**Kick-off: disc drive mechanism for the tray-loading player**

Our disc player needs its own optical drive mechanism: the unit that spins the disc and carries a laser pickup along its radius. The player team wants one deck that reads blue-laser discs and DVDs. CDs are not needed. Plan for 500,000 a year.

**What it fits**
- Discs: 120 mm, with holes of 15.00 to 15.15 mm, clamped between diameters of 23 and 33 mm.
- A magnetic clamper in the lid, above the spindle, pulls with 2 N.
- Four rubber dampers, pushed in from the corners, on a rectangle of 107.8 x 77 mm. Necks are 7.5 mm in diameter, with grooves 1 mm wide. The spindle lies 9.8 mm inside one short side and 35.4 mm inside one long side. The disc's seat lies 11 mm from the grooves' far side.
- The main board supplies 12 V for the disc, and 5 V or less for everything else.

**Targets**
- Room without dampers: 135 x 100 x 24 mm. Mass: 140 g at most, which is what the dampers are tuned for.
- The lens reaches every radius from 23 to 58 mm, and crosses that span within 1 s.
- The pickup can be placed in increments of 0.2 mm or finer.
- The lens follows a disc that runs out by 0.3 mm each way.
- At final test, the lens can be set square to the disc along the radius, by 0.4 degrees each way.
- A 50 g knock in any direction, with the power off, does no damage and leaves the setting intact. The pickup may shift along its path, if it finds its place again unaided.
- It works indoors, up to 60 °C inside the player, with household dust.

**Cost**
Aim for 14 dollars a deck at the factory gate, optics included. Fewer pieces and fewer adjustments matter more to us than cheaper versions of many pieces.

Processes and suppliers are open.

## Design

## What the disc and the knock ask for

The lens has to travel 35 mm along a radius and stay square to a disc that the spindle holds. So the spindle's seat and the pickup's path need a common reference.

The hardest load is the knock. I allow 15.3 g for the pickup: 0.0153 kg x 50 x 9.81 = 7.5 N. The clamper adds 2 N along the spindle.

Positions below are from the spindle's axis: x along the travel, y across it. Height z is from the chassis' outer face, with the disc on the negative side.

## Keeping the light path inside 24 mm

The blue laser's seat is 24.4 mm from the objective's axis. Stood upright, that path alone would use up the height. I lay the optics flat and turn the beam toward the disc with a 5 mm prism. The deck is then 21.0 mm high, from the turntable's boss to the rack screw's head.

The objective has a focal length of 1.75 mm and a pupil of 3.0 mm, so its aperture is 3.0 / (2 x 1.75) = 0.86, against the 0.85 that blue discs need. The lens moves 0.5 mm each way in tracking, so the beam is 3.0 + 2 x 0.5 = 4.0 mm wide. A small stepper shifts the collimator 1.5 mm each way to suit the disc's layers.

## Moving the pickup in steps

| Drive | Finest full step | Crossing 35 mm in 1 s | Verdict |
|---|---|---|---|
| 20-step motor, 1 mm lead | 0.05 mm | 700 steps/s | needlessly fast |
| 20-step motor, 3 mm lead | 0.15 mm | 233 steps/s | chosen |
| 20-step motor, 6 mm lead | 0.30 mm | 117 steps/s | too coarse |
| DC motor, gears and rack | none | easy | needs gears and a position sensor |

The lead screw is the motor's own shaft, which saves a coupling and a bearing. The motor stands beside the main rod, not beyond its end, and the deck stays 121.3 mm long.

A closed nut would pass the knock into the screw. Instead, two teeth on a sprung arm sit in the groove. The coil spring has a mean diameter of 2.0 mm, 0.2 mm wire and seven turns. Squeezed by 3.44 mm, it gives 79,000 x 0.2⁴ x 3.44 / (8 x 2.0³ x 7) = 0.97 N. A hard knock lifts the teeth out and the pickup runs to a stop. Afterwards the motor steps against the inner stop to find home.

A leaf behind the motor presses the screw's tip into a cone, which takes out end play. I estimate 2.2 N, still to be tested.

## One plane for spindle and rods

Tilt could be set by hanging the spindle on three sprung screws. That also moves the disc's height, which the brief fixes. I tilt the path instead.

The motor's shoulder and the inner ends of both guide rods bear on the same face of the spindle plate, so the plate's thickness doesn't enter their alignment. Each rod's outer end lies on the tip of an M1.6 screw that can move it 0.75 mm each way. The longer lever, from the rod's inner end to the screw, is 89.7 mm: 0.75 / 89.7 gives 0.48 degrees.

The rods are 2.97 mm in diameter and 49 mm apart. If one rod took the whole knock at mid-span, the moment would be 7.5 x 83.3 / 4 = 156 N mm and the stress 61 MPa. Two bronze bushes guide the pickup on the main rod. A fork with 0.04 mm of play on the second rod stops it rolling and forgives errors of spacing.

Bent wire springs hold the rods on their seats. Rigid clamps would need loosening at each tilt setting.

## A frame that fits 1 mm damper grooves

A glass-filled plastic frame is about a twentieth as stiff as steel. To match a 0.91 mm sheet in bending it needs about 2.5 mm (the cube root of 20 is 2.7), which doesn't enter the grooves. Pressed steel does. The cost aim settles the rest: rod forks, rod stops, spring hooks and threads are all formed from the same sheet.

## Centring holes that vary by 0.15 mm

A rigid boss must enter a 15.00 mm hole, so mine is 14.96 mm. In a 15.15 mm hole it would let the disc sit 0.095 mm off centre. Three moulded claws, 15.2 mm across when free, take up that room. A rubber ring from 23.5 to 28.2 mm carries the disc, and a steel insert gives the clamper something to pull.

## Feeding the blue laser from 5 V

The blue laser drops nearly 5 V and its driver needs about 1 V more, so the main board's 5 V falls short by about 1 V. A step-up stage on the pickup's board gives 6.5 V, which leaves 0.5 V for spread. I allow 50 mA: 0.05 x 6.5 = 0.33 W. If the stage is 80% efficient, it draws 0.33 / 0.8 = 0.41 W and turns 0.08 W into heat.

Its chip and coil sit on the board's open face, 4 mm from the disc. The driver and the stage's diode, resistors and capacitors belong on the same board and aren't drawn.

## Pieces, materials and processes

| Pieces | Material | Process | What it asks of the shape |
|---|---|---|---|
| Chassis | galvanised steel, 0.91 mm | blank, draw, lance, pierce, tap | one thickness, round bends, collars for threads |
| Spindle plate, motor bracket, yoke | galvanised steel | blanking or progressive die | reliefs at bends, sound webs |
| Guide rods | 420 stainless | cut, harden, grind | plain cylinders, chamfered ends |
| Rod springs | 301 stainless wire, 0.9 mm | wire forming | overbend for preload |
| Lead screw | free-cutting brass | sliding-head turning | plain journals, centre hole |
| Pickup housing, collimator carrier, lens holder, wire block | PPS with 40% glass | moulding | even walls, bores finished where they guide |
| Rack, screw bearings | acetal | moulding | slides for teeth and hinges |
| Turntable | polycarbonate | moulding | windows round the claws |
| Covers | 304 stainless, 0.3 mm | press tools | flat, or two short clips |
| Boards | FR4 | etching, reflow | room for screws and lands |

Zinc would also serve for the pickup housing, but it is about four times as dense as PPS and would raise the knock load.

The lead screw is turned from 3 mm bar on a sliding-head lathe, whose guide bush supports the cut. An ordinary lathe would need 10 mm bar for that support, and would leave 9% of the section.

I buy the spindle motor, the stepper's wound stator and magnet, the collimator's stepper, lasers, detector, the parts of the step-up stage, glass, coils, magnets, flex leads, bushes, pins, gel, screws and washers.

## Building it so that the light can be aligned

1. Glue the glass against its moulded datums and fit the collimator's carrier.
2. Build the lens actuator on its yoke, then tilt it on the housing's seat and glue it.
3. Screw on the pickup's board, align lasers and detector while lit, cure the adhesive and fit the cover.
4. Build the spindle unit on its plate and the feed unit on its bracket.
5. Fit the tilt screws and screw both units to the chassis.
6. Lay in the pickup with its rods, hook in the wire springs, and connect the motor flex.
7. Add the rack and its spring. Grease, set tilt with a reference disc, and lock the screws.

## Check against the brief

| Target | Result | Verdict |
|---|---|---|
| Blue-laser discs and DVDs | lasers of 405 and 650 nm; objective specified for apertures of 0.85 and 0.6 | to be tested once the lens design is settled |
| Radii 23 to 58 mm | 21.0 to 64.9 mm between stops | met |
| Crossing within 1 s | needs 233 steps/s | to be tested |
| 0.2 mm increments | 0.15 mm | met |
| Runout 0.3 mm each way | stroke 0.6 mm; a DVD uses about 0.25 mm of it, leaving 0.35 mm, so only 0.05 mm for errors of height | tolerances to be summed, then to be tested |
| Radial tilt 0.4 degrees | 0.48 degrees | met |
| 135 x 100 x 24 mm | 121.3 x 90.0 x 21.0 mm; under 22 mm high at full tilt | met |
| Dampers and disc height | 107.8 x 77 mm, 11.0 mm; 7.5 mm bores, 0.91 mm sheet in 1 mm grooves, spindle 9.8 and 35.4 mm inside | met |
| Disc hole and clamping zone | claws 15.2 mm, 0.05 mm over the largest hole; ring 23.5 to 28.2 mm, inside 23 to 33 mm | ring met; centring not shown until the claws' moulding spread is worked out |
| Clamper's 2 N pull | steel insert, glued in the boss | to be tested |
| 140 g | estimated 118 g | to be weighed |
| 50 g knock | see below | to be tested |
| 12 V and 5 V | spindle 12 V, other motors 5 V or less; the blue laser's driver needs about 6 V and gets 6.5 V from the step-up stage, which is fed from the 5 V | supplies met; the laser's highest voltage must be checked against the 0.5 V to spare |
| 60 °C, dust | cover over the optics; running clearances to be checked warm | to be tested |
| 14 dollars | served by the one-piece chassis, the screw as motor shaft and only two tilt screws; the step-up stage adds to the cost | not costed |
| 500,000 a year | pressed and moulded pieces suit it; stations for alignment and tilt setting not yet counted | to be worked out |

Weak spots that stay open:
- Only springs hold the rods. With the pickup at its outer stop, I expect a 50 g knock to lift the main rod's end by about 0.7 mm before it seats again. With a tilt screw backed right out, the hold is weaker. If a knock test at that setting does harm, the deck needs stronger springs, or a catch in the chassis that limits the lift.
- Turning one tilt screw also corrects tangential tilt, but the effect grows with radius: about 0.2 degrees at 23 mm and 0.6 at 58 mm.
- On a DVD the lens protector runs only about 0.15 mm from the disc. Either the focus control must be shown to keep it off, or the objective needs a longer working distance.
- The optics are laid out for rays near the axis. The lens supplier must settle the aspheres and coatings.
- The step-up stage switches about 10 mm from the detector. The first boards must show whether its ripple disturbs the signals.
- The chassis' thread collars may come out thinner than drawn. The first pressings must show how many threads hold.
- The housing is thick round one board screw, so the first mouldings need checking for sink and voids.

design.py (build123d, millimetres) builds the pieces and their assembly, and ends with product, the parts list, where each made piece names the folder of its shop programs. Its other words: bodies: what moves as one, the first standing still; joins: how the copies of a body hold; joints: a tree, each at 0 in the pose drawn; stops: copies that meet at the end of a range; couples: gears, screws, belts and cables; springs: their two ends; cables: drawn only; order: each copy with the way it comes from, and how far; show: about six seconds of the product at work; stands: false if it is held, hung or bolted down; mounted: what a wall, door or bench holds; part_of: the larger machine; in_place: wound, tied or threaded where it sits; yearly: how many are made in a year; spec: the ratings, loads, sizes and flows of such a product; turn: leaves its place by turning. Part 1 of 2:

FILE: design.py
"""Traverse deck of an optical disc player, lying disc side down.

Deck pieces have their origin on the spindle's axis, pickup pieces on the objective's axis.
For both, z = 0 is the outer face of the chassis. Corners are (x, y) or (x, y, radius).
"""
from functools import cache
from math import asin, ceil, copysign, degrees, pi, radians, tan

from build123d import *


CUT = Mode.SUBTRACT
ON_BASE = (Align.CENTER, Align.CENTER, Align.MIN)
HANGING = (Align.CENTER, Align.CENTER, Align.MAX)
ALONG_X, BACK_X, ALONG_Y, BACK_Y, OVER = Plane.YZ.location, Rot(0, -90, 0), Rot(-90, 0, 0), Rot(90, 0, 0), Rot(180, 0, 0)
DRAFT, BOND = 0.6, 0.07  # of the mouldings: degrees, and the room for adhesive round a glued part

# Chassis
SHEET, BEND = 0.91, 0.8
LEFT, RIGHT, FRONT, BACK, RIM_CORNER = -17.8, 103.3, -40.6, 49.3, 2
END_RIM = 9
SIDE_RIM = 6
EAR_XS, EAR_YS, EAR_REACHES = (-9.8, 98), (-35.4, 41.6), (6.3, 5.5)
EAR_BORE, EAR_MOUTH, EAR_TIP, EAR_WALL, EAR_DROP = 7.5, 4.4, 6, 7.1, 3
BEAD_R, BEAD_W, BEAD_H, BEAD_SLOPE, PAD_DROP, PAD_D = 9.2, 2.2, 0.35, 35, 0.38, 6.2
CUP_HOLE, PEG_D, PEG_H = 8.9, 2, 0.5
LONG_PEG_D, COLLAR_H, TILT_COLLAR_H, COLLAR_WALL = 1.5, 1.1, 0.8, 0.55
DIMPLE, DIMPLE_PITCH, COIN_DEPTH = 0.45, 1.27, 0.08
MAIN_FORKS, SECOND_FORKS, FORK_DROP, FLANGE_Y, FLANGE_R = (4.6, 81), (7.9, 78.5), 7.4, -29.4, 2.5
STOP_DROP, HOOK_DROP, HOOK_Y, HOOK_XS, TAB_W = 5.5, 2.6, -35.1, (5, 81.9), 2.4
HUMP_XS, HUMP_YS, HUMP_SLOT = (19.8, 66.7), (-36.4, 46.6), (8.4, 1.5)
SPINDLE_SCREWS = [(0, 30.8), (2.8, -17), (-14.6, -10.4)]  # M2, the largest that a collar in this sheet holds over one diameter
SPINDLE_PEGS = [(-11.7, 25.2), (0.2, -23.8)]
BRACKET_SCREWS = [(13.2, 42.4), (59.6, 42.4)]
BRACKET_PEGS = [(20, 42.4), (53, 42.4)]

# Spindle; the boss and the friction ring take a 120 mm disc with its 15 mm hole (ECMA-267)
PLATE_T, PLATE_R, BOARD_T, WASHER_T = 1.21, 13, 0.8, 0.5
PLATE_Z = -(SHEET + PAD_DROP + PLATE_T)
CUP_D, CUP_SEAT, ROTOR_D, ROTOR_TOP, ROTOR_END = 7.42, 7.4, 24.5, -4.6, -9.5
SHAFT_D, BOSS_D, BOSS_END, CONE_D, CONE_H = 3, 14.96, -17, 12.4, 1.8
CLAW_D, CLAW_W, CLAW_T, CLAW_ROOT, CLAW_SLOT = 15.2, 1.4, 1, 3.2, 1  # three claws press in holes of 15.0 to 15.15
STATOR_PIN_X, STATOR_PITCH, STATOR_PIN_D, STATOR_HOLE = -8, 2, 0.6, 0.9
TABLE_D, TABLE_Z, TABLE_WALL, TABLE_BORE = 28.2, -13.5, 1.2, SHAFT_D - 0.02
RING_D, RING_BORE, RING_T, INSERT_D, INSERT_BORE, INSERT_T = 28.2, 23.5, 0.5, 10, 4, 0.61
DISC_Z, LIFT = TABLE_Z - RING_T, -BOSS_END

ROD_D, MAIN_Y, SECOND_Y = 2.97, 25.2, -23.8
ROD_X, ROD_L, ROD_CHAMFER, ROD_PLAY = -3.4, 94, 0.3, 0.6
ROD_Z = PLATE_Z - ROD_D / 2
STOP_XS = (ROD_X - ROD_PLAY - SHEET, ROD_X + ROD_L + ROD_PLAY + SHEET)
ROD_SLOT, TILT_X, TILT_D, TILT_L = ROD_D + 0.1, 86.6, 1.6, 3.5  # each rod is sprung against the spindle plate and the tip of its tilt screw
WIRE_D, WIRE_BEND = 0.9, 1.3
CAMBER, CAMBER_R, SECOND_FLOAT, LEVER_SLOPE = 0.3, 2000, 0.4, 0.1  # of the long springs, as they sit
ON_PLATE, UNDER_PLATE, ON_HOOK, UNDER_ROD = WIRE_D / 2, -SHEET - WIRE_D / 2, WIRE_D / 2 - HOOK_DROP, ROD_Z - (ROD_D + WIRE_D) / 2
HUMP_Z, FINGER_Y, OUTER_FINGER_Y = 0.1, 36.3, 34.2
BRIDGE_XS = (MAIN_FORKS[0] - SHEET - 0.5, SECOND_FORKS[0] - SHEET - 0.5)

# Feed drive; the groove, both bearings and the guide rods are greased
FEED_Y, FEED_Z, LEG_XS, BRACKET_EDGE = 38, -5.5, (6.7, 64.6), 45.4
SCREW_D, LEAD, GROOVE_DEPTH, GROOVE_ROOT, FLANK = 3, 3, 0.45, 0.6, 25
CAN_D, CAN_L, BEARING_D = 15, 9.6, 5.8
CAN_BOSS, CAN_BORE, BEARING_HOLE, STAKE_D, STAKE_H = 5, 7.4, 3.5, 4.4, 0.5
MAGNET_D, MAGNET_X, MAGNET_L, REAR_D, REAR_L, REAR_BORE = 7, 1.5, 6, 8, 1.6, 2  # the rotor and the rear bearing
GATE_FLAT = REAR_D / 2 - 0.6  # from the rear bearing's axis
BEARING_X = LEG_XS[0] + SHEET
LEAF_T, LEAF_BEND, LEAF_TURN, LEAF_X = 0.25, 1.2, -35, 74.5
LEAF_PRELOAD = 0.2  # 2.2 N, set by sliding the leaf along the can before it is welded
REAR_PLAY = 0.08  # pressing the acetal bearing in closes its bore by 0.027, and 60 K of warmth by 0.021 more
TIP_D, TIP_CONE, TAIL_CHAMFER, CENTRE_DEPTH, JOURNAL_D, SCREW_XS = 1.5, 0.3, 0.15, 1, REAR_BORE - REAR_PLAY, (7.3, 9, LEG_XS[1] + MAGNET_X, LEAF_X + LEAF_PRELOAD)
FLEX_T, FLEX_Z, FLEX_LANDS, FLEX_TAB = 0.15, PLATE_Z - BOARD_T, (-11.9, 25), Location((-4.3, 35.7), (0, 0, 45))

# Pickup
LENS_X, TOP, BASE, WALL, COVER_T = 42.8, 1.2, -8, 1.2, 0.3
FLOOR = BASE + WALL
HOUSING_LEFT, RELIEF_X, RELIEF_R, LEDGE_Z = -14.3, -21.3, 14.1, -0.5
FORK_XS, FORK_GAP = (-5.4, -0.9), ROD_D + 0.04
BUSH_D, BUSH_L, BUSH_XS, LUG_W = 5, 4, (-14.1, 7), 8
COVER_SCREWS, CLIPS, CLIP_W = [(-11.8, 15.8), (7, -4.3)], [(-14.1, 16.7), (-11.8, -16.9)], 3.2
EJECTOR_MARKS = [(23.2, 10.2), (18.6, -15.2), (16.7, -7), (14.1, -10.2), (9.9, -9.4)]
BOARD_SCREWS = [(13, -7), (11.2, 17)]  # in the root of the housing's arm, and in a boss
POCKET_Z = LEDGE_Z - 2  # floor of the arm's pockets, which end above the board screw's pilot
RACK_SCREW, RACK_SEAT, RACK_T, RACK_ENDS, RACK_EDGE = (-6.1, 21.3), 0.2, 2, (-16.4, 14), 30.2
ARM_XS, ARM_Y, ARM_ZS, TOOTH_X, TOOTH_DEPTH, COIL_X = (-10.8, -2.6), 35, (-7.3, -3.1), -9.6, 0.32, -9.1
LINK_XS, LINK_TOP = (-5.9, -3.2), 1.8
HINGE_XS, HINGE_Y, HINGE_Z, HINGE_W, HINGE_T = (-8.4, -5.4), 36.5, 0.8, 0.9, 0.8
CHEEK_GAP, CHEEK_T, APRON_Z = 0.3, 1.1, -2.7
CHEEK_XS = (ARM_XS[0] - CHEEK_GAP - CHEEK_T, ARM_XS[1] + CHEEK_GAP + CHEEK_T)
COIL_D, COIL_WIRE, COIL_FREE = 2.2, 0.2, 8.3
TRAVEL = (MAIN_FORKS[0] - LENS_X - RACK_ENDS[0], LEG_XS[1] - SHEET - LENS_X - CHEEK_XS[1])

# Optics: each seat lies on the housing's wall, with its x axis pointing out along the beam
BEAM_Z, BENCH_TURN, PORT_W = -3.6, 35, 4.4
BENCH = Rot(0, 0, BENCH_TURN)
BLUE_SEAT = BENCH * Pos(24.4, 0, BEAM_Z)
RED_SEAT = Location((5.1, -11.9, BEAM_Z), (0, 0, -63))
DETECTOR_SEAT = Location((19.6, 0.35, BEAM_Z), (0, 0, -45))
HOLDER_T, HOLDER_H, BLUE_W, RED_W, BLUE_LOOP, RED_LOOP = 0.91, 8.2, 8.2, 10, 2.8, 5
LASER_D, LASER_PINS, DETECTOR_W, DETECTOR_H, DETECTOR_PITCH = 3.8, 1, 9.2, 7.5, 0.9
DETECTOR_CHIP = (3, 3, 0.8)  # its sensitive face lies 0.5 off the board, under clear resin
CONVERTER_CHIP, CONVERTER_COIL, CONVERTER_XS, CONVERTER_Y = (2.9, 2.8, 1.1), (3, 3, 1.2), (16, 20), 11  # they step up the 5 V for the blue laser's driver
PRISM, CUBE, MIRROR_SIZE, WAVE_PLATE, WAVE_T, BEAM_D = 5, 3, (0.8, 3.5, 3.5), 4.6, 0.4, 4  # the beam covers the pupil over the whole tracking stroke
LENS_RIM, INDEX, SMALL_LENS_D, RELAY_F, SENSOR_F = 0.8, 1.6, 3, 5.1, -2.1
CARRIER_U, CARRIER_T, CARRIER_W, CARRIER_TRAVEL, COLLIMATOR_D, COLLIMATOR_F = 7, 3, 3.5, 1.5, 4.4, 16
PIN_D, PIN_L, PIN_VS, SLEEVE_L = 1.5, 16, (3.6, 7.3), 7  # both pins and the screw are greased
PRELOAD_D, PRELOAD_WIRE, PRELOAD_FREE = 1.9, 0.12, 9.5  # the carrier's spring
MICRO_D, MICRO_U, MICRO_L, MICRO_V, MICRO_Z = 5, 11.2, 5, 11.5, -1.8
MICRO_SCREW, MICRO_PITCH, LEAD_PITCH, MICRO_LANDS = 1.6, 0.35, 0.6, (7.8, 13.6)

# Lens actuator
YOKE_T, YOKE_BEND, YOKE_GAP, YOKE_W, ACTUATOR_H, FOCUS, TRACKING, NOSE_D = 0.61, 0.5, 5.1, 10, 4.5, 0.6, 0.5, 5.8
YOKE_Z, YOKE_SEAT, YOKE_PEGS, YOKE_PEG_D, KEY_WS = BASE - 0.15, 7.8, [(3.5, -2.8), (-3.5, 2.8)], 1, (7, 2)
OBJECTIVE_D, OBJECTIVE_F, PUPIL_D, WORKING_GAP, PROTECTOR_T, PROTECTOR_PROUD = 4, 1.75, 3, 0.5, 0.6, 0.1
HOLDER_W, HAIR_D, HAIR_PITCH, HAIR_HOLE, BLOCK_YS, GEL = 6, 0.1, 1.2, 0.3, (8, 11), (1.2, 2.3)
TERMINAL_SIZE, TERMINAL_T, TERMINAL_LAND, WIRE_BOARD_H = (3.2, 2.6), 0.4, 2, 3.6
PACK_W, PACK_T, COIL_LANDS, COIL_PITCH = 5.2, 0.6, (7.8, 7.4), 1.4
PACK_Y, HAIR_X = (HOLDER_W + PACK_T) / 2, (HOLDER_W + HAIR_D) / 2 + TERMINAL_T
HOLDER_DEPTH = ACTUATOR_H - YOKE_T - 2 * FOCUS
HOLDER_Z = YOKE_Z - YOKE_T - FOCUS - HOLDER_DEPTH / 2


def outline(*corners):
    """A face through the corners, rounded where they have a radius."""
    area = sum(a[0] * b[1] - a[1] * b[0] for a, b in zip(corners, corners[1:] + corners[:1]))
    face = Face(Wire.make_polygon([c[:2] for c in corners[::1 if area > 0 else -1]]))
    for x, y, radius in (c for c in corners if len(c) == 3):
        face = face.fillet_2d(radius, [face.vertices().sort_by_distance((x, y, 0))[0]])
    return face


def span(x0, x1, y0, y1):
    return outline((x0, y0), (x1, y0), (x1, y1), (x0, y1))


def block(x0, x1, y0, y1, z0, z1):
    return Solid.make_box(x1 - x0, y1 - y0, z1 - z0, Plane((x0, y0, z0)))


def on(seat, out, along=0):
    """The place (x, y) that lies so far out from a seat and so far along its wall."""
    return tuple((seat * Pos(out, along)).position)[:2]


def turned(*corners, axis=Axis.Z):
    """A solid of revolution from corners (r, z) about Z, or (x, r) about X."""
    with BuildPart() as part:
        with BuildSketch(Plane.XZ):
            add(outline(*corners))
        revolve(axis=axis)
    return part.part


def folded(base, thickness, radius, legs):
    """Sheet lying on z = 0, with legs (edge, width, shape) bent down from its edges.

    An edge's y axis points off the sheet; a leg's shape starts at y = 0, where the bend ends."""
    with BuildPart() as part:
        extrude(base, thickness)
        for edge, width, shape in legs:
            with BuildPart(mode=Mode.PRIVATE) as leg:
                with BuildSketch(Plane.XZ):
                    add(span(-width / 2, width / 2, 0, thickness))
                revolve(axis=Axis((0, 0, -radius), (-1, 0, 0)), revolution_arc=90)
                with BuildSketch(Plane((0, radius, -radius), (1, 0, 0), (0, 1, 0))):
                    add(shape)
                extrude(amount=thickness)
            add(edge * leg.part)
    return part.part


# ---------------------------------------------------------------- chassis

# Tabs that are turned down: x of the outer face, y, heading, width, drop, length of the foot
FORKS = [(MAIN_FORKS[0], 28.9, 0, 17, FORK_DROP, 0), (MAIN_FORKS[1], 28.1, 180, 14.2, FORK_DROP, 0)]
LANCES = [  # each with its window: length, width, sideways shift
    ((STOP_XS[0], 23.8, 180, 2, STOP_DROP, 0), (5.4, 8.2, 2.2)),
    ((STOP_XS[0], SECOND_Y + 0.5, 180, TAB_W, STOP_DROP, 0), (7.2, 4.3, 0)),
    ((STOP_XS[1], MAIN_Y, 0, TAB_W, STOP_DROP, 0), (7, 4.3, 0)),
    ((STOP_XS[1], SECOND_Y + 0.5, 0, TAB_W, STOP_DROP, 0), (7, 4.3, 0)),
    ((HOOK_XS[0], HOOK_Y, 0, TAB_W, HOOK_DROP, 2.7), (7, 4.3, 0)),
    ((HOOK_XS[1], HOOK_Y, 180, TAB_W, HOOK_DROP, 2.9), (7.5, 4.3, 0)),
]
NOTCHES = [  # boxes that are cut from the walls
    (LEFT, RIGHT - 4, FRONT - 1, FRONT + 3, -END_RIM, -SIDE_RIM), (LEFT, RIGHT - 4, BACK - 3, BACK + 1, -END_RIM, -SIDE_RIM),
    (LEFT, 0, FRONT - 1, -26, -END_RIM, -EAR_DROP - SHEET), (LEFT, 0, 32, BACK + 1, -END_RIM, -EAR_DROP - SHEET),
    (88, RIGHT + 1, FRONT - 1, -25.4, -END_RIM, -EAR_DROP - SHEET), (88, RIGHT + 1, 31.4, BACK + 1, -END_RIM, -EAR_DROP - SHEET),
    (RIGHT - 2, RIGHT + 1, -13.5, -10, -3, 1), (RIGHT - 2, RIGHT + 1, 10.6, 14.4, -3, 1),
    (SECOND_FORKS[0] - 2, SECOND_FORKS[1] + 2, FLANGE_Y - 2, FLANGE_Y + FLANGE_R, -END_RIM, -3.5),
    (2.8, 5, FINGER_Y - 1.3, FINGER_Y + 1.2, -SHEET - WIRE_D, 1), (2.8, 5, FINGER_Y - 1.3, FINGER_Y + 1.2, -END_RIM, -4),
    (80, 82.1, OUTER_FINGER_Y - 0.9, OUTER_FINGER_Y + 1.1, UNDER_ROD - WIRE_D / 2, 1),
    *[(x - 2, x + 2, y - ROD_SLOT / 2, y + ROD_SLOT / 2, -END_RIM, 1) for y, forks in ((MAIN_Y, MAIN_FORKS), (SECOND_Y, SECOND_FORKS)) for x in forks],
]
FLEX_SLOT = FLEX_TAB * block(-2.5, 2.5, -1.5, 1.5, -END_RIM, 1)


def ears():
    """Centre, outward signs and reach of each damper ear."""
    return [(x, y, sx, sy, reach) for x, sx, reach in zip(EAR_XS, (-1, 1), EAR_REACHES) for y, sy in zip(EAR_YS, (-1, 1))]


def tab_relief(depth, drop, foot):
    """Section of the room above a turned-down tab, whose outer face is at x = 0."""
    end = [(-depth, -drop - depth, BEND + depth), (foot, -drop - depth), (foot, 1)] if foot else [(-depth, -drop), (0.5, -drop), (0.5, 1)]
    return outline((-2, 1), (-2, -depth), (-depth, -depth, BEND + SHEET - depth), *end)


@cache
def chassis_form(depth):
    """All that lies under the drawn surface: depth is 0 for the sheet's outer face, SHEET for its inner one."""
    corner, wall = RIM_CORNER - depth, EAR_WALL + depth
    x0, x1, y0, y1 = EAR_XS[0] + wall, EAR_XS[1] - wall, EAR_YS[0] + wall, EAR_YS[1] - wall
    front, back, right, left = FRONT + depth, BACK - depth, RIGHT - depth, LEFT - 3
    with BuildPart() as form:
        with BuildSketch(Plane.XY.offset(-END_RIM)):
            add(outline((left, y0), (x0, y0, wall), (x0, front, corner), (x1, front, corner), (x1, y0, wall), (right, y0, corner),
                        (right, y1, corner), (x1, y1, wall), (x1, back, corner), (x0, back, corner), (x0, y1, wall), (left, y1)))
        extrude(amount=END_RIM - depth)
        fillet(edges().group_by(Axis.Z)[-1].sort_by(Axis.X)[1:], BEND + SHEET - depth)
        add(block(RIGHT - 4, right, -10, 10.6, -3, 0.5))  # the middle of the end wall stands up unbent
        for x, y, sx, sy, reach in ears():
            root_x = min(reach, RIGHT - RIM_CORNER - x) if sx > 0 else reach
            root_y = min(5.7, sy * ((BACK if sy > 0 else FRONT) - y) - RIM_CORNER)
            tip_y, deep = 5.7 if sy > 0 else 5.3, -EAR_WALL - 1.5
            plan = [(deep, deep), (root_x, deep), (root_x, -6.3), (reach, -4.1), (reach, EAR_TIP - reach), (EAR_TIP - tip_y, tip_y), (-4.1, tip_y), (-6.3, root_y), (deep, root_y)]
            with BuildPart(mode=Mode.PRIVATE) as ear:
                with BuildSketch(Plane.XY.offset(-EAR_DROP - depth)):
                    with Locations((sx * 10, sy * 10)):
                        RectangleRounded(20 + 2 * wall, 20 + 2 * wall, wall)
                extrude(amount=EAR_DROP + 1)
                fillet(edges().group_by(Axis.Z)[0], BEND + depth)
                recess = ear.part
                with BuildSketch(Plane.XY.offset(-END_RIM)):
                    add(outline(*[(sx * u, sy * v) for u, v in plan]))
                extrude(amount=END_RIM - EAR_DROP + BEND, mode=Mode.REPLACE)
                add(recess, mode=CUT)
            add(Pos(x, y) * ear.part)
        # Stiffening beads round the spindle
        with BuildSketch(Plane.XY.offset(-depth)):
            for start, arc in ((84, 215), (-28, 88)):
                SlotArc(Edge.make_circle(BEAD_R, start_angle=start, end_angle=start + arc), BEAD_W)
            for path in (((-6.6, 6.4), (-15.3, 14.6), (-15.3, 28.2)), ((-5.7, -7.2), (-15, -21), (-15, -22.8))):
                for a, b in zip(path, path[1:]):
                    SlotArc(Edge.make_line(a, b), BEAD_W - 0.1)
        extrude(amount=BEAD_H, taper=BEAD_SLOPE)
        # Sunk pads that carry the spindle plate
        with BuildSketch(Plane.XY.offset(-depth)):
            with Locations(SPINDLE_SCREWS):
                Circle(PAD_D / 2 - 0.2)
            with Locations(SPINDLE_SCREWS[2]):
                Rectangle(8, PAD_D - 0.4, align=(Align.MAX, Align.CENTER))
            add(outline((-1.4, 22.7, 0.6), (2, 22.7, 0.6), (2, 30), (-1.4, 30)))
            add(outline((-2.2, -17, 0.6), (-2.2, -26.2, 0.6), (2.2, -26.2, 0.6), (2.2, -17)))
        extrude(amount=-PAD_DROP, mode=CUT)
        # Rod forks, rod stops and spring hooks
        for x, y, heading, width, drop, foot in FORKS + [tab for tab, window in LANCES]:
            relief = Location((x, y), (0, 0, heading)) * (Plane.XZ.offset(-width / 2) * tab_relief(depth, drop, foot))
            extrude(relief, width, mode=CUT)
        with BuildLine() as flange:
            FilletPolyline((SECOND_FORKS[0], -19), (SECOND_FORKS[0], FLANGE_Y), (SECOND_FORKS[1], FLANGE_Y), (SECOND_FORKS[1], -19), radius=FLANGE_R)
        sweep(Pos(SECOND_FORKS[0], -19) * (Plane.XZ * tab_relief(depth, FORK_DROP, 0)), flange.line, mode=CUT)
    return form.part

@cache
def chassis_openings():
    """What is pierced from above after drawing."""
    clear, root = 0.2, -BEND - SHEET  # the punches pass clear of the walls
    (a, b), (c, d) = [(left + clear, right - clear) for left, right in (MAIN_FORKS, SECOND_FORKS)]
    flange, corner, end_wall = FLANGE_Y + clear, FLANGE_R - clear, RIGHT - SHEET - clear
    with BuildSketch() as openings:
        add(outline((2.8, 43.3, 2), (2.8, 37.4), (a, 37.4), (a, 20.4), (2.7, 20.4), (2.7, 15.6), (3.6, 15.6), (3.6, 0), (6.9, 0), (6.9, -15.4),
                    (6, -15.4), (6, -19), (c, -19), (c, flange, corner), (d, flange, corner), (d, -19), (89.6, -19, 1.3), (89.6, -13.5, 1.5),
                    (end_wall, -13.5), (end_wall, 14.4), (93, 14.4, 2), (87, 21, 2), (b, 21), (b, 35.2), (82.1, 35.2), (82.1, 45.8, 4),
                    (71.5, 45.8), (71.5, 47.4), (62.5, 47.4, 0.5), (62.5, 39.7, 0.5), (9.6, 39.7, 0.5), (9.6, 43.3, 0.5)))
        Circle(PLATE_R, mode=CUT)
        Circle(CUP_HOLE / 2)
        for (x, y, heading, width, drop, foot), (length, across, shift) in LANCES:
            sides, end = (shift - across / 2, shift + across / 2), root + length
            add(Location((x, y), (0, 0, heading)) * outline((root, sides[0], 0.4), (end, sides[0], 0.4), (end, sides[1], 0.4), (root, sides[1], 0.4),
                                                            (root, width / 2), (foot or clear, width / 2), (foot or clear, -width / 2), (root, -width / 2)))
        with Locations([(x, y) for x in HUMP_XS for y in HUMP_YS][:3]):
            RectangleRounded(*HUMP_SLOT, 0.4)
        with Locations((100, MAIN_Y)):
            Circle(1)
    return openings.sketch


def chassis_trim():
    """What is trimmed from the outline: the ears' mouths and the spindle end."""
    with BuildSketch() as trim:
        for x, y, sx, sy, reach in ears():
            with Locations(Location((x, y), (0, 0, sy * (90 - 45 * sx)))):
                Circle(EAR_BORE / 2)
                Rectangle(6, EAR_MOUTH, align=(Align.MIN, Align.CENTER))
        ear_end, y0, y1 = EAR_XS[0] - EAR_REACHES[0], EAR_YS[0] + EAR_WALL + 3, EAR_YS[1] - EAR_WALL - 3.3
        add(outline((LEFT - 4, FRONT), (ear_end, FRONT), (ear_end, y0 - 2), (LEFT, y0), (LEFT, y1), (ear_end, y1 + 2), (ear_end, BACK), (LEFT - 4, BACK)))
    return trim.sketch


# Extruded collars, tapped: place, thread, lower and upper end
COLLARS = [*[(at, 2, -SHEET - COLLAR_H, -SHEET) for at in BRACKET_SCREWS], *[(at, 2, -PAD_DROP, COLLAR_H - PAD_DROP) for at in SPINDLE_SCREWS],
           *[((TILT_X, y), TILT_D, -SHEET - TILT_COLLAR_H, -SHEET) for y in (MAIN_Y, SECOND_Y)]]


def collars(wall):
    return [Solid.make_cylinder(thread / 2 + wall, high - low, Plane((*at, low))) for at, thread, low, high in COLLARS]


@cache
def chassis_skins():
    """The outer and the inner form, with their half-sheared pegs and coined marks."""
    forms = []
    for depth in (0, SHEET):
        with BuildPart() as form:
            add(chassis_form(depth))
            with Locations([(x, y, -depth) for x, y in BRACKET_PEGS]):
                Cylinder(PEG_D / 2, PEG_H, align=ON_BASE)
            with Locations((*SPINDLE_PEGS[0], -depth)):  # it stands off the pads, so it is extruded longer and slimmer
                Cylinder(*((LONG_PEG_D / 2, PEG_H + PAD_DROP) if depth else (PEG_D / 2, PEG_H)), align=HANGING, mode=CUT)
            with Locations((*SPINDLE_PEGS[1], -depth - PAD_DROP)):
                Cylinder(PEG_D / 2, PEG_H, align=HANGING, mode=CUT)
            if not depth:
                with Locations((TILT_X, MAIN_Y), (TILT_X, SECOND_Y)):
                    Cylinder(PAD_D / 2, 2 * COIN_DEPTH, mode=CUT)
                for x, y, sx, sy, reach in ears():
                    with Locations((x, y, -EAR_DROP)), PolarLocations(EAR_BORE / 2, 5, sy * (90 - 45 * sx) + 60, 300):
                        Box(1.8, 2, 2 * COIN_DEPTH, mode=CUT)
        forms.append(form.part)
    return forms


@cache
def plain_chassis():
    outer, inner = chassis_skins()
    with BuildPart() as chassis:
        add(outer)
        add(inner, mode=CUT)
        extrude(chassis_openings() + chassis_trim(), END_RIM + 1, both=True, mode=CUT)
        add([FLEX_SLOT, *(block(*notch) for notch in NOTCHES)], mode=CUT)
        add(collars(COLLAR_WALL))
        add([Solid.make_cylinder(thread / 2, 6, Plane((*at, -3))) for at, thread, low, high in COLLARS], mode=CUT)
    return chassis.part


@cache
def dimples():
    """The flat is planished with a grid of small pyramids, wherever a whole one has room."""
    flats = plain_chassis().faces().filter_by_position(Axis.Z, -0.01, 0.01).filter_by(Plane.XY)
    rows, found = range(ceil(FRONT / DIMPLE_PITCH), ceil(BACK / DIMPLE_PITCH)), []
    for shift in (-DIMPLE, DIMPLE):
        lines = Compound([Edge.make_line((LEFT, j * DIMPLE_PITCH + shift), (RIGHT, j * DIMPLE_PITCH + shift)) for j in rows])
        runs = [run.bounding_box() for run in Compound(flats).intersect(lines).edges()]
        found.append({(i, round(run.min.Y / DIMPLE_PITCH)) for run in runs for i in range(ceil((run.min.X + DIMPLE) / DIMPLE_PITCH), ceil((run.max.X - DIMPLE) / DIMPLE_PITCH))})
    pyramid = Pos(0, 0, -COIN_DEPTH) * Solid.make_loft([Vertex(0, 0, 0), Wire.make_rect(2 * DIMPLE, 2 * DIMPLE, Plane.XY.offset(2 * COIN_DEPTH))], ruled=True)
    return [Pos(i * DIMPLE_PITCH, j * DIMPLE_PITCH) * pyramid for i, j in sorted(found[0] & found[1])]


def make_chassis():
    with BuildPart() as chassis:
        add(plain_chassis())
        add(dimples(), mode=CUT)
    return chassis.part


# ---------------------------------------------------------------- rods and wire springs

def make_guide_rod():
    with BuildPart() as rod:
        Cylinder(ROD_D / 2, ROD_L, align=ON_BASE)
        chamfer(edges().filter_by(GeomType.CIRCLE), ROD_CHAMFER)
    return rod.part


def spine(y, z):
    """The stretch of a long spring under the chassis, with a hump in each slot. It is arched when free, and its load draws it nearly straight."""
    a, b = HUMP_XS[0] + HUMP_SLOT[0] / 2 - 0.1, HUMP_XS[1] - HUMP_SLOT[0] / 2 + 0.1
    foot = a + 2.5 * (UNDER_PLATE - z)  # the inner hump's flank stays at the end of its slot
    return [(a - 8, y, ON_HOOK), (a - 3.5, y, HUMP_Z), (foot, y, z - CAMBER), ((foot + b) / 2, y, z, CAMBER_R), (b, y, z), (b + 3.2, y, HUMP_Z), (b + 7.5, y, ON_HOOK)]


BRIDGE_PATH = [(BRIDGE_XS[0], MAIN_Y + 2.5, UNDER_ROD), (BRIDGE_XS[0], 16.8, UNDER_ROD), (BRIDGE_XS[0], 16.8, ON_PLATE), (BRIDGE_XS[0], 5.9, ON_PLATE),
               (BRIDGE_XS[1], 2.4, ON_PLATE), (BRIDGE_XS[1], -16.5, ON_PLATE), (BRIDGE_XS[1], -16.5, UNDER_ROD), (BRIDGE_XS[1], SECOND_Y - 2.5, UNDER_ROD)]
MAIN_PATH = [(5.4, FINGER_Y, UNDER_PLATE), (2.9, FINGER_Y, UNDER_PLATE), (2.9, 43.4, -1.7), (2.9, HUMP_YS[1], ON_HOOK), *spine(HUMP_YS[1], UNDER_PLATE),
             (83.2, HUMP_YS[1], -3.1), (83.2, 38, UNDER_ROD), (83.2, OUTER_FINGER_Y, UNDER_ROD), (80.3, OUTER_FINGER_Y, UNDER_ROD), (80.3, MAIN_Y - 2.5, UNDER_ROD)]
# The second spring's lever slopes, so that it rocks on the inner edge of its hook at every tilt setting
SECOND_PATH = [(5.9, -32, ON_HOOK), (5.9, -38.4, ON_HOOK), (10.5, -38.4, ON_HOOK), (13.5, HUMP_YS[0], ON_HOOK), *spine(HUMP_YS[0], UNDER_PLATE - SECOND_FLOAT),
               (72.6, -38.4, ON_HOOK), (75.2, -38.4, UNDER_PLATE), *[(80, y, ON_HOOK + LEVER_SLOPE * (HOOK_Y + TAB_W / 2 - y)) for y in (-38.4, -33)],
               (80, -27.5, UNDER_ROD), (80, SECOND_Y + 2.5, UNDER_ROD)]


def wire_corners(path):
    """The places of a wire's corners (x, y, z) or (x, y, z, radius), and their radii."""
    return [Vector(c[:3]) for c in path], [c[3] if len(c) == 4 else WIRE_BEND for c in path]


def bent_wire(route):
    corners, radii = wire_corners(route)
    with BuildPart() as wire:
        with BuildLine() as path:
            start = corners[0]
            for a, b, c, radius in zip(corners, corners[1:], corners[2:], radii[1:]):
                ahead, onward = (b - a).normalized(), (c - b).normalized()
                reach = radius * tan(radians(ahead.get_angle(onward)) / 2)
                Line(start, b - ahead * reach)
                start = TangentArc(b - ahead * reach, b + onward * reach, tangent=ahead) @ 1
            Line(start, corners[-1])
        with BuildSketch(Plane(corners[0], z_dir=corners[1] - corners[0])):
            Circle(WIRE_D / 2)
        sweep(path=path.wire())
    return wire.part


def make_bridge_spring():
    return bent_wire(BRIDGE_PATH)


def make_main_rod_spring():
    return bent_wire(MAIN_PATH)


def make_second_rod_spring():
    return bent_wire(SECOND_PATH)


# ---------------------------------------------------------------- spindle

STATOR_PINS = [(STATOR_PIN_X, (k - 1.5) * STATOR_PITCH) for k in range(4)]


def spindle_plate_outline():
    with BuildSketch() as plate:
        add(outline((2.4, 22, 1), (3.3, 24, 1), (3.3, 34.2, 1), (-3.2, 34.2, 1), (-3.2, 18.9, 0.6), (-8.9, 18.9, 0.6), (-8.9, 28.2, 1), (-14.6, 28.2, 1), (-14.6, 0, 3), (-17.6, -5, 2),
                    (-17.6, -14, 1.5), (-3.2, -19, 1), (-3.2, -26.8, 1), (3.4, -26.8, 1), (3.4, -21.5, 1), (5.9, -20.2, 1), (5.9, -8), (2.4, 8)))
        Circle(PLATE_R)
        Circle(CUP_SEAT / 2, mode=CUT)
        with Locations((STATOR_PIN_X, 0)):  # the motor's pins are soldered through this window
            RectangleRounded(4, 5 * STATOR_PITCH, 1, mode=CUT)
        with Locations(SPINDLE_SCREWS):
            Circle(1.2, mode=CUT)
        with Locations(SPINDLE_PEGS[0]):
            SlotCenterPoint((0, 0), (Vector(SPINDLE_PEGS[1]) - Vector(SPINDLE_PEGS[0])).normalized() * 0.3, LONG_PEG_D + 0.1, mode=CUT)
        with Locations(SPINDLE_PEGS[1]):
            Circle(PEG_D / 2 + 0.05, mode=CUT)
    return plate.face()


def make_spindle_plate():
    with BuildPart() as plate:
        extrude(spindle_plate_outline(), PLATE_T)
    return plate.part


def spindle_board_outline():
    with BuildSketch() as board:
        add(outline((-17.6, 31, 1), (-8.8, 31, 1), (-8.8, 23.2), (-2, 15.6), (-2, -6), (-17.6, -6, 1)))
        Circle(PLATE_R - 0.5)
        Circle(5.2, mode=CUT)
    return board.face()


def make_spindle_board():
    with BuildPart() as board:
        extrude(spindle_board_outline(), BOARD_T)
        with Locations(STATOR_PINS):
            Hole(STATOR_HOLE / 2)
    return board.part


def make_spindle_stator():
    """Bearing cup, sleeve and wound stator of the bought motor."""
    cup, sleeve = CUP_D / 2, SHAFT_D / 2 + 0.02
    with BuildPart() as stator:
        add(turned((0, 2.2), (2.6, 2.2, 0.5), (2.6, -0.5), (cup, -0.5, 0.4), (cup, PLATE_Z), (5, PLATE_Z), (5, ROTOR_TOP), (10, ROTOR_TOP),
                   (10, ROTOR_END + 1.2), (sleeve, ROTOR_END + 1.2), (sleeve, 1), (0, 1)))
        with Locations([(*at, ROTOR_TOP) for at in STATOR_PINS]):
            Cylinder(STATOR_PIN_D / 2, PLATE_Z + 0.8 - ROTOR_TOP, align=ON_BASE)
    return stator.part


def make_spindle_rotor():
    """Shaft, cup and magnet of the bought motor."""
    shaft, cup = SHAFT_D / 2, ROTOR_D / 2
    return turned((0, 1), (shaft, 1), (shaft, ROTOR_END + 0.6), (10.3, ROTOR_END + 0.6), (10.3, ROTOR_TOP), (cup, ROTOR_TOP), (cup, ROTOR_END, 0.8),
                  (shaft, ROTOR_END), (shaft, BOSS_END + 0.7, 0.3), (0, BOSS_END + 0.7))


def claw_ring():
    """Each claw springs from the hub's rear end, and rises through a window of the boss to centre the disc."""
    r, heel, tip, root = CLAW_D / 2, ROTOR_END - 0.3, BOSS_END + CONE_H, CLAW_ROOT + 0.1
    return turned((2.5, heel), (r - 0.1, heel, 1), (r, TABLE_Z), (r, DISC_Z - 0.2), (r - 0.25, tip), (r - CLAW_T - 0.12, tip),
                  (r - CLAW_T - 0.2, heel - CLAW_T, 0.3), (root + 0.1, heel - CLAW_T, 0.3), (root, BOSS_END + INSERT_T), (2.5, BOSS_END + INSERT_T))


def claw_sectors(start, width, draft):
    sector = Solid.extrude_taper(Pos(0, 0, ROTOR_END) * span(start, CLAW_D / 2 + CLAW_SLOT, -width / 2, width / 2), (0, 0, BOSS_END - ROTOR_END), draft)
    return [Rot(0, 0, turn) * sector for turn in range(0, 360, 120)]


CLAWS, CLAW_WINDOWS = claw_sectors(2, CLAW_W, -DRAFT), claw_sectors(CLAW_ROOT - 0.1, CLAW_W + 2 * CLAW_SLOT + 0.3, DRAFT)


def make_turntable():
    bore, boss, rim, back, pocket = TABLE_BORE / 2, BOSS_D / 2, TABLE_D / 2, TABLE_Z + TABLE_WALL, BOSS_END + INSERT_T
    skirt, web, ring = ROTOR_END - 0.3, pocket + TABLE_WALL, claw_ring()
    with BuildPart() as table:
        add(turned((bore, ROTOR_END), (2.9, ROTOR_END), (3, web, 0.4), (5.5, web), (boss - TABLE_WALL, TABLE_Z - 0.8), (boss - TABLE_WALL, back, 0.5), (11.2, back, 0.4),
                   (11.3, skirt), (12.3, skirt), (12.4, back, 0.4), (rim, back, 0.4), (rim, TABLE_Z), (boss, TABLE_Z), (boss, BOSS_END + CONE_H),
                   (CONE_D / 2, BOSS_END), (INSERT_D / 2 + BOND, BOSS_END), (INSERT_D / 2 + BOND, pocket), (bore, pocket)))
        add(CLAW_WINDOWS, mode=CUT)
        add([ring & sector for sector in CLAWS])
    return table.part


def washer_outline(outside, bore):
    with BuildSketch() as ring:
        Circle(outside / 2)
        Circle(bore / 2, mode=CUT)
    return ring.face()


def make_friction_ring():
    with BuildPart() as ring:
        extrude(washer_outline(RING_D, RING_BORE), RING_T)
    return ring.part


def make_clamp_insert():
    with BuildPart() as insert:
        extrude(washer_outline(INSERT_D, INSERT_BORE), INSERT_T)
    return insert.part


# ---------------------------------------------------------------- feed drive

def bracket_sheet():
    a, b, near = LEG_XS[0] + SHEET + BEND, LEG_XS[1] - SHEET - BEND, 31.6
    with BuildSketch() as base:
        add(outline((a, near), (a + 0.2, near), (a + 0.2, 35.2), (10.7, FEED_Y, 0.6), (60.8, FEED_Y, 0.6), (b - 0.2, 36.1), (b - 0.2, near), (b, near),
                    (b, BRACKET_EDGE), (61.7, BRACKET_EDGE, 0.6), (61.7, 48.4, 1), (57.6, 48.4, 1), (57.6, BRACKET_EDGE, 0.8), (15.5, BRACKET_EDGE, 0.6),
                    (15.5, 48.4, 1), (11.3, 48.4, 1), (11.3, 46, 0.6), (8.8, BRACKET_EDGE, 0.8), (8.8, 42), (a, 41.3)))
        with Locations((36.5, 42.8)):
            Circle(4.8)
        with Locations(BRACKET_SCREWS):
            Circle(1.1, mode=CUT)
        with Locations(BRACKET_PEGS[0]):
            SlotOverall(PEG_D + 0.6, PEG_D + 0.1, mode=CUT)
        with Locations(BRACKET_PEGS[1]):
            Circle(PEG_D / 2 + 0.05, mode=CUT)
    legs, axis = [], -FEED_Z - BEND
    for x, far, heading, hole, below in ((a, 41.3, 90, BEARING_HOLE, 3.6), (b, BRACKET_EDGE, -90, CAN_BOSS, 5.5)):
        half = (far - near) / 2
        with BuildSketch() as leg:
            add(outline((-half, 0), (half, 0), (half, axis + below, 2), (-half, axis + below, 3)))
            with Locations(((FEED_Y - near - half) * heading / 90, axis)):
                Circle(hole / 2, mode=CUT)
        legs.append((Location((x, near + half), (0, 0, heading)), 2 * half, leg.face()))
    return base.face(), SHEET, BEND, legs


def make_motor_bracket():
    return folded(*bracket_sheet())


def make_end_bearing(staked=True):
    """The flange bears on the bracket's leg at z = 0; the thrust leaf centres the screw's tip in the cone at the end of the bore."""
    spigot, bore, apex = BEARING_HOLE / 2 - 0.05, TIP_D / 2 + 0.1, SCREW_XS[0] + TIP_CONE - TIP_D / 2 - BEARING_X
    end = -SHEET - STAKE_H * (1 if staked else (STAKE_D / 2 / spigot) ** 2)
    head = [(STAKE_D / 2, end), (STAKE_D / 2, -SHEET), (spigot, -SHEET)] if staked else [(spigot, end)]
    return turned((0, end), *head, (spigot, 0), (BEARING_D / 2, 0), (BEARING_D / 2, 0.9, 0.3), (bore, 0.9), (bore, apex + bore), (0.3, apex + 0.3), (0, apex + 0.3))


def groove_half(depth):
    """Half the width of the lead screw's groove, so far below its surface."""
    return GROOVE_ROOT / 2 + (GROOVE_DEPTH - depth) * tan(radians(FLANK))


# The groove faces the rack's teeth; it starts clear of the screw's shoulder
GROOVE_START = SCREW_XS[1] - 1 - (SCREW_XS[1] - 1 - LENS_X - TOOTH_X) % LEAD


def make_lead_screw():
    """Along z, at the deck's x sizes; the tail has a centre hole."""
    (tip, start, end, tail), r = SCREW_XS, SCREW_D / 2
    with BuildPart() as screw:
        add(turned((0, tip), (TIP_D / 2 - TIP_CONE, tip), (TIP_D / 2, tip + TIP_CONE), (TIP_D / 2, start), (r, start), (r, end), (JOURNAL_D / 2, end),
                   (JOURNAL_D / 2, tail - TAIL_CHAMFER), (JOURNAL_D / 2 - TAIL_CHAMFER, tail), (CENTRE_DEPTH * tan(radians(30)), tail), (0, tail - CENTRE_DEPTH)))
        section = Plane.XZ * outline((r - GROOVE_DEPTH, -groove_half(GROOVE_DEPTH)), (r + 0.1, -groove_half(-0.1)), (r + 0.1, groove_half(-0.1)), (r - GROOVE_DEPTH, groove_half(GROOVE_DEPTH)))
        turn = Solid.sweep(section, Wire([Edge.make_helix(LEAD, LEAD, r)]), is_frenet=True)
        for k in range(int((end + 1 - GROOVE_START) / LEAD) + 1):
            add(Pos(0, 0, GROOVE_START + k * LEAD) * turn, mode=CUT)
    return screw.part


def make_stepper_stator():
    """Along x from its front face, with the terminal block at +y. The rotor goes in through the open rear."""
    r, bore, mouth = CAN_D / 2, CAN_BORE / 2, SCREW_D / 2 + 0.3
    with BuildPart() as can:
        add(turned((-SHEET, mouth), (-SHEET, CAN_BOSS / 2 - 0.03), (0, CAN_BOSS / 2 - 0.03), (0, r), (1.2, r), (1.2, r - 0.15), (1.4, r - 0.15), (1.4, r),
                   (CAN_L, r, LEAF_BEND), (CAN_L, REAR_D / 2), (CAN_L - REAR_L, REAR_D / 2), (CAN_L - REAR_L, bore), (1, bore), (1, mouth), axis=Axis.X))
        add(block(0.6, 4.6, 6, 9.2, FLEX_Z - FEED_Z, FLEX_Z - FEED_Z + 0.8))
        add([block(3.2, 4.4, -1.8, 0.4, r - 0.35, r), Rot(LEAF_TURN, 0, 0) * block(4.8, 5.8, -1.4, 1.4, r - 0.5, r)], mode=CUT)  # stakes
        add([Rot(turn, 0, 0) * block(CAN_L - 1.4, CAN_L, -0.7, 0.7, r - 0.8, r) for turn in range(45, 360, 90)], mode=CUT)  # crimps
    return can.part


def make_stepper_rotor():
    with BuildPart() as magnet:
        extrude(washer_outline(MAGNET_D, REAR_BORE), MAGNET_L)
    return magnet.part

def make_rear_bearing(bore=REAR_BORE):
    """Pressed against the step in the stator, with its lead-in first. A flat keeps the gate's vestige clear of the seat."""
    r = REAR_D / 2 + 0.02
    with BuildPart() as bearing:
        add(turned((bore / 2, 0), (r - 0.2, 0), (r, 0.3), (r, REAR_L), (bore / 2, REAR_L)))
        split(bisect_by=Plane.YZ.offset(GATE_FLAT), keep=Keep.BOTTOM)
    return bearing.part


def thrust_leaf_sheet():
    """The tongue between the slits presses on the lead screw's tail."""
    edge = CAN_D / 2 - LEAF_BEND
    with BuildSketch() as base:
        add(outline((-2.6, -edge), (2.6, -edge), (6.2, -3.2, 0.5), (6.2, 3.2, 0.5), (2.6, edge), (-2.6, edge), (-6.2, 3.2, 0.5), (-6.2, -3.2, 0.5)))
        add(outline((-1.9, -4.6), (-1.2, -4.6), (-1.2, 1.4, 0.8), (1.2, 1.4, 0.8), (1.2, -4.6), (1.9, -4.6), (1.9, 2.6, 1), (-1.9, 2.6, 1)), mode=CUT)
        with Locations((-3.6, 0), (3.6, 0)):
            SlotOverall(7, 0.7, rotation=90, mode=CUT)
    leg = outline((-1.8, 0), (1.8, 0), (1.4, 2.6, 0.4), (-1.4, 2.6, 0.4))
    return base.face(), LEAF_T, LEAF_BEND, [(Rot(0, 0, turn) * Pos(0, edge), 3.6, leg) for turn in (0, 180)]


def make_thrust_leaf():
    return folded(*thrust_leaf_sheet())


def make_motor_flex():
    """Four tracks from the stepper's terminals to the spindle board; a tab locates it in the chassis."""
    with BuildPart() as flex:
        with BuildSketch():
            add(outline((71, 45.7), (71, 48.2), (7.9, 48.2, 3), (-14.6, 25.7), (-11.9, 22.9), (10.9, 45.7, 1)))
            add(FLEX_TAB * span(-2.3, 2.3, 0, 1.3))
        extrude(amount=-FLEX_T)
    return flex.part


def rack_outline(gap=0):
    (left, right), back = RACK_ENDS, RACK_EDGE
    with BuildSketch() as plan:
        add(outline((left, 26.3), (left, back), (right, back), (right, 22.7, 0.3), (12.4, 22.7, 0.6), (11.8, 20.7, 0.5), (8.8, 20.7, 0.5), (7.1, 22.7, 0.5),
                    (-1.2, 22.7, 0.5), (-4.5, 19.6), (-8, 20.7), (-12.4, 20.7, 0.4), (-12.4, 26.3)))
        with Locations(RACK_SCREW):
            Circle(2.5)
        if gap:
            offset(amount=gap)
    return plan.face()


def make_rack():
    (a, b), (low, high), face, root = ARM_XS, ARM_ZS, FEED_Y - SCREW_D / 2 - 0.2, FEED_Y - SCREW_D / 2 + TOOTH_DEPTH
    with BuildPart() as rack:
        extrude(Pos(0, 0, RACK_SEAT) * rack_outline(), RACK_T)
        with BuildSketch(Plane.XY.offset(RACK_SEAT + RACK_T)):
            for x0, x1 in ((-11, -7), (-5.6, 1.3), (2.8, 10.1), (11.6, 13)):
                add([span(x0, x1, 27.3, 28.9), span(x0, x1, 24, 26.1)])
            add([outline((-11, 24), (-11, 21.8), (-10, 21.8), (-9, 24)), outline((7.6, 24), (9.3, 21.9), (10.1, 21.9), (10.1, 24))])
        extrude(amount=-RACK_T / 2, mode=CUT)
        with Locations(RACK_SCREW):
            Cylinder(1.2, 10, mode=CUT)
        # The apron and the tab bear on the housing's lugs; the apron's inner end stops the travel
        add(block(*RACK_ENDS, MAIN_Y + LUG_W / 2, RACK_EDGE, APRON_Z, RACK_SEAT))
        add(block(-16, HOUSING_LEFT, 23.4, RACK_EDGE, -2.2, RACK_SEAT))
        # Cheeks catch the arm in a knock; the outer one stops the travel
        extrude(Pos(0, 0, APRON_Z) * span(*CHEEK_XS, MAIN_Y + LUG_W / 2, RACK_EDGE), APRON_Z - low, (0, 0, -1), taper=DRAFT)
        for x in (CHEEK_XS[0], CHEEK_XS[1] - CHEEK_T):
            extrude(Pos(0, 0, high) * span(x, x + CHEEK_T, RACK_EDGE - 0.5, ARM_Y + 1), 3.4, (0, 0, -1), taper=DRAFT)
        # The stiff link carries two hinge leaves straight above the teeth, so that the arm gives only radially and the screw's drag can't draw it in
        add([block(*LINK_XS, RACK_EDGE, ARM_Y, RACK_SEAT, LINK_TOP), block(HINGE_XS[0], LINK_XS[1], ARM_Y, ARM_Y + 0.8, RACK_SEAT, LINK_TOP)])
        front = HINGE_Y + HINGE_T  # their feet slope back, clear of the screw at every tilt setting
        for x in HINGE_XS:
            with BuildSketch(Plane.YZ.offset(x)):
                add(outline((ARM_Y, LINK_TOP), (front, LINK_TOP, 0.5), (front, high), (ARM_Y + 0.5, high - 1.4), (ARM_Y + 0.5, high),
                            (HINGE_Y, high, 0.2), (HINGE_Y, HINGE_Z, 0.2), (ARM_Y, HINGE_Z)))
            extrude(amount=HINGE_W)
        # Tooth arm; the spring stands in line with the teeth and seats them on their flanks
        extrude(Pos(0, 0, high) * span(a, b, ARM_Y, face), high - low, (0, 0, -1), taper=DRAFT)
        slant = Vector(LEAD / (2 * pi * (SCREW_D / 2 - 0.2)), 0, -1)
        wide, narrow = groove_half(-0.35) - 0.01, groove_half(TOOTH_DEPTH) - 0.01
        for x in (TOOTH_X, TOOTH_X + LEAD):
            tooth = outline((-wide, face - 0.15), (wide, face - 0.15), (narrow, root), (-narrow, root))
            add(Solid.extrude(Pos(Vector(x, 0, FEED_Z) - slant) * tooth, 2 * slant))
        for y, way in ((RACK_EDGE - 0.1, 1), (ARM_Y + 0.1, -1)):
            add(Solid.make_cone(0.8, 0.5, 0.8, Plane((COIL_X, y, FEED_Z), z_dir=(0, way, 0))))
    return rack.part


COIL_FITTED = ARM_Y - RACK_EDGE + 0.06


def make_coil_spring(outside, wire, length):
    with BuildPart() as spring:
        extrude(washer_outline(outside, outside - 2 * wire), length)
    return spring.part


# ---------------------------------------------------------------- pickup

# The blue laser lies at the collimator's focus, behind the splitter. The red one is turned in by the mirror and the dichroic cube, and the
# relay lens images it on that focus. Both come back with their polarisation turned, and the sensor lens carries them out to the detector.
# The beams pass glass only square to its faces. Each place is the middle of a glass, with its x axis pointing away from its datum wall
CROSS_U, RED_V = (BENCH.inverse() * DETECTOR_SEAT * Pos(-0.5, 0)).position.X, -4.65
RED_TURN = RED_SEAT.orientation.Z - BENCH_TURN
RED_U, RED_FROM, _ = (BENCH.inverse() * RED_SEAT).position
MIRROR_U = RED_U + (RED_V - RED_FROM) / tan(radians(RED_TURN))
PRISM_PLACE, SPLITTER_PLACE, DICHROIC_PLACE, MIRROR_FACE, RELAY_SEAT, SENSOR_SEAT = (BENCH * Location((u, v, BEAM_Z), (0, 0, turn)) for u, v, turn in (
    (0, 0, -90), (CROSS_U, 0, -90), (CROSS_U, RED_V, 180), (MIRROR_U, RED_V, RED_TURN / 2), (MIRROR_U + 3.1, RED_V, 0), (CROSS_U, -7.3, -90)))
MIRROR_PLACE = MIRROR_FACE * Pos(-MIRROR_SIZE[0] / 2, 0)
GLASSES = [(PRISM_PLACE, [PRISM] * 3), (SPLITTER_PLACE, [CUBE] * 3), (DICHROIC_PLACE, [CUBE] * 3), (MIRROR_PLACE, MIRROR_SIZE)]
WAVE_Z = YOKE_Z + 0.15
WAVE_POCKET = BENCH * block(*[side * (WAVE_PLATE / 2 + BOND) for side in (-1, 1, -1, 1)], YOKE_Z, WAVE_Z + WAVE_T)
LEAD_HOLE = BENCH * Pos(MICRO_U + MICRO_L / 2, MICRO_V)
CARRIER_BACK = CARRIER_U + CARRIER_T / 2
PIN_U = CARRIER_BACK - SLEEVE_L - CARRIER_TRAVEL - 1
PRELOAD_FITTED = PIN_U + PIN_L - 1 - CARRIER_BACK
BUSH_BORES = [Plane((x, MAIN_Y, ROD_Z), z_dir=(way, 0, 0)) for x, way in ((BUSH_XS[0] + BUSH_L + 0.8, -1), (BUSH_XS[1] - 0.8, 1))]


def bush_bores(d):
    """Each runs outward from the drill's point, just inside its lug, and has a lead-in at its mouth."""
    mouth, end = BUSH_D / 2 + 0.2, BUSH_L + 0.8
    return [plane * turned((0, -0.3 * d), (d / 2, 0), (d / 2, end - 2 * (mouth - d / 2)), (mouth, end), (mouth, 60), (0, 60)) for plane in BUSH_BORES]


def fork_slot():
    """The jaws bear on short lands, so that the rod can be tilted, and open in a lead-in."""
    gap, reach = FORK_GAP / 2, (FORK_XS[1] - FORK_XS[0]) / 2 + 0.5
    with BuildPart() as slot:
        with BuildSketch(Plane.XZ.offset(-2)):
            jaw = [(-reach, gap + 0.2), (-0.7, gap), (0.7, gap), (reach, gap + 0.2)]
            add(outline(*jaw, *[(-x, -z) for x, z in jaw]))
        extrude(amount=40)
        with BuildSketch(Plane.YZ):
            add(outline((-1, gap - 0.1), (-2, gap + 0.5), (-38, gap + 0.5), (-38, -gap - 0.5), (-2, -gap - 0.5), (-1, 0.1 - gap)))
        extrude(amount=reach, both=True)
    return Pos(sum(FORK_XS) / 2, SECOND_Y, ROD_Z) * slot.part


def post(place, x0, x1, y0, y1, top):
    """A drafted wall that stands on the housing's floor."""
    return Solid.extrude_taper(Pos(0, 0, FLOOR - place.position.Z) * place * span(x0, x1, y0, y1), (0, 0, top - FLOOR), DRAFT)
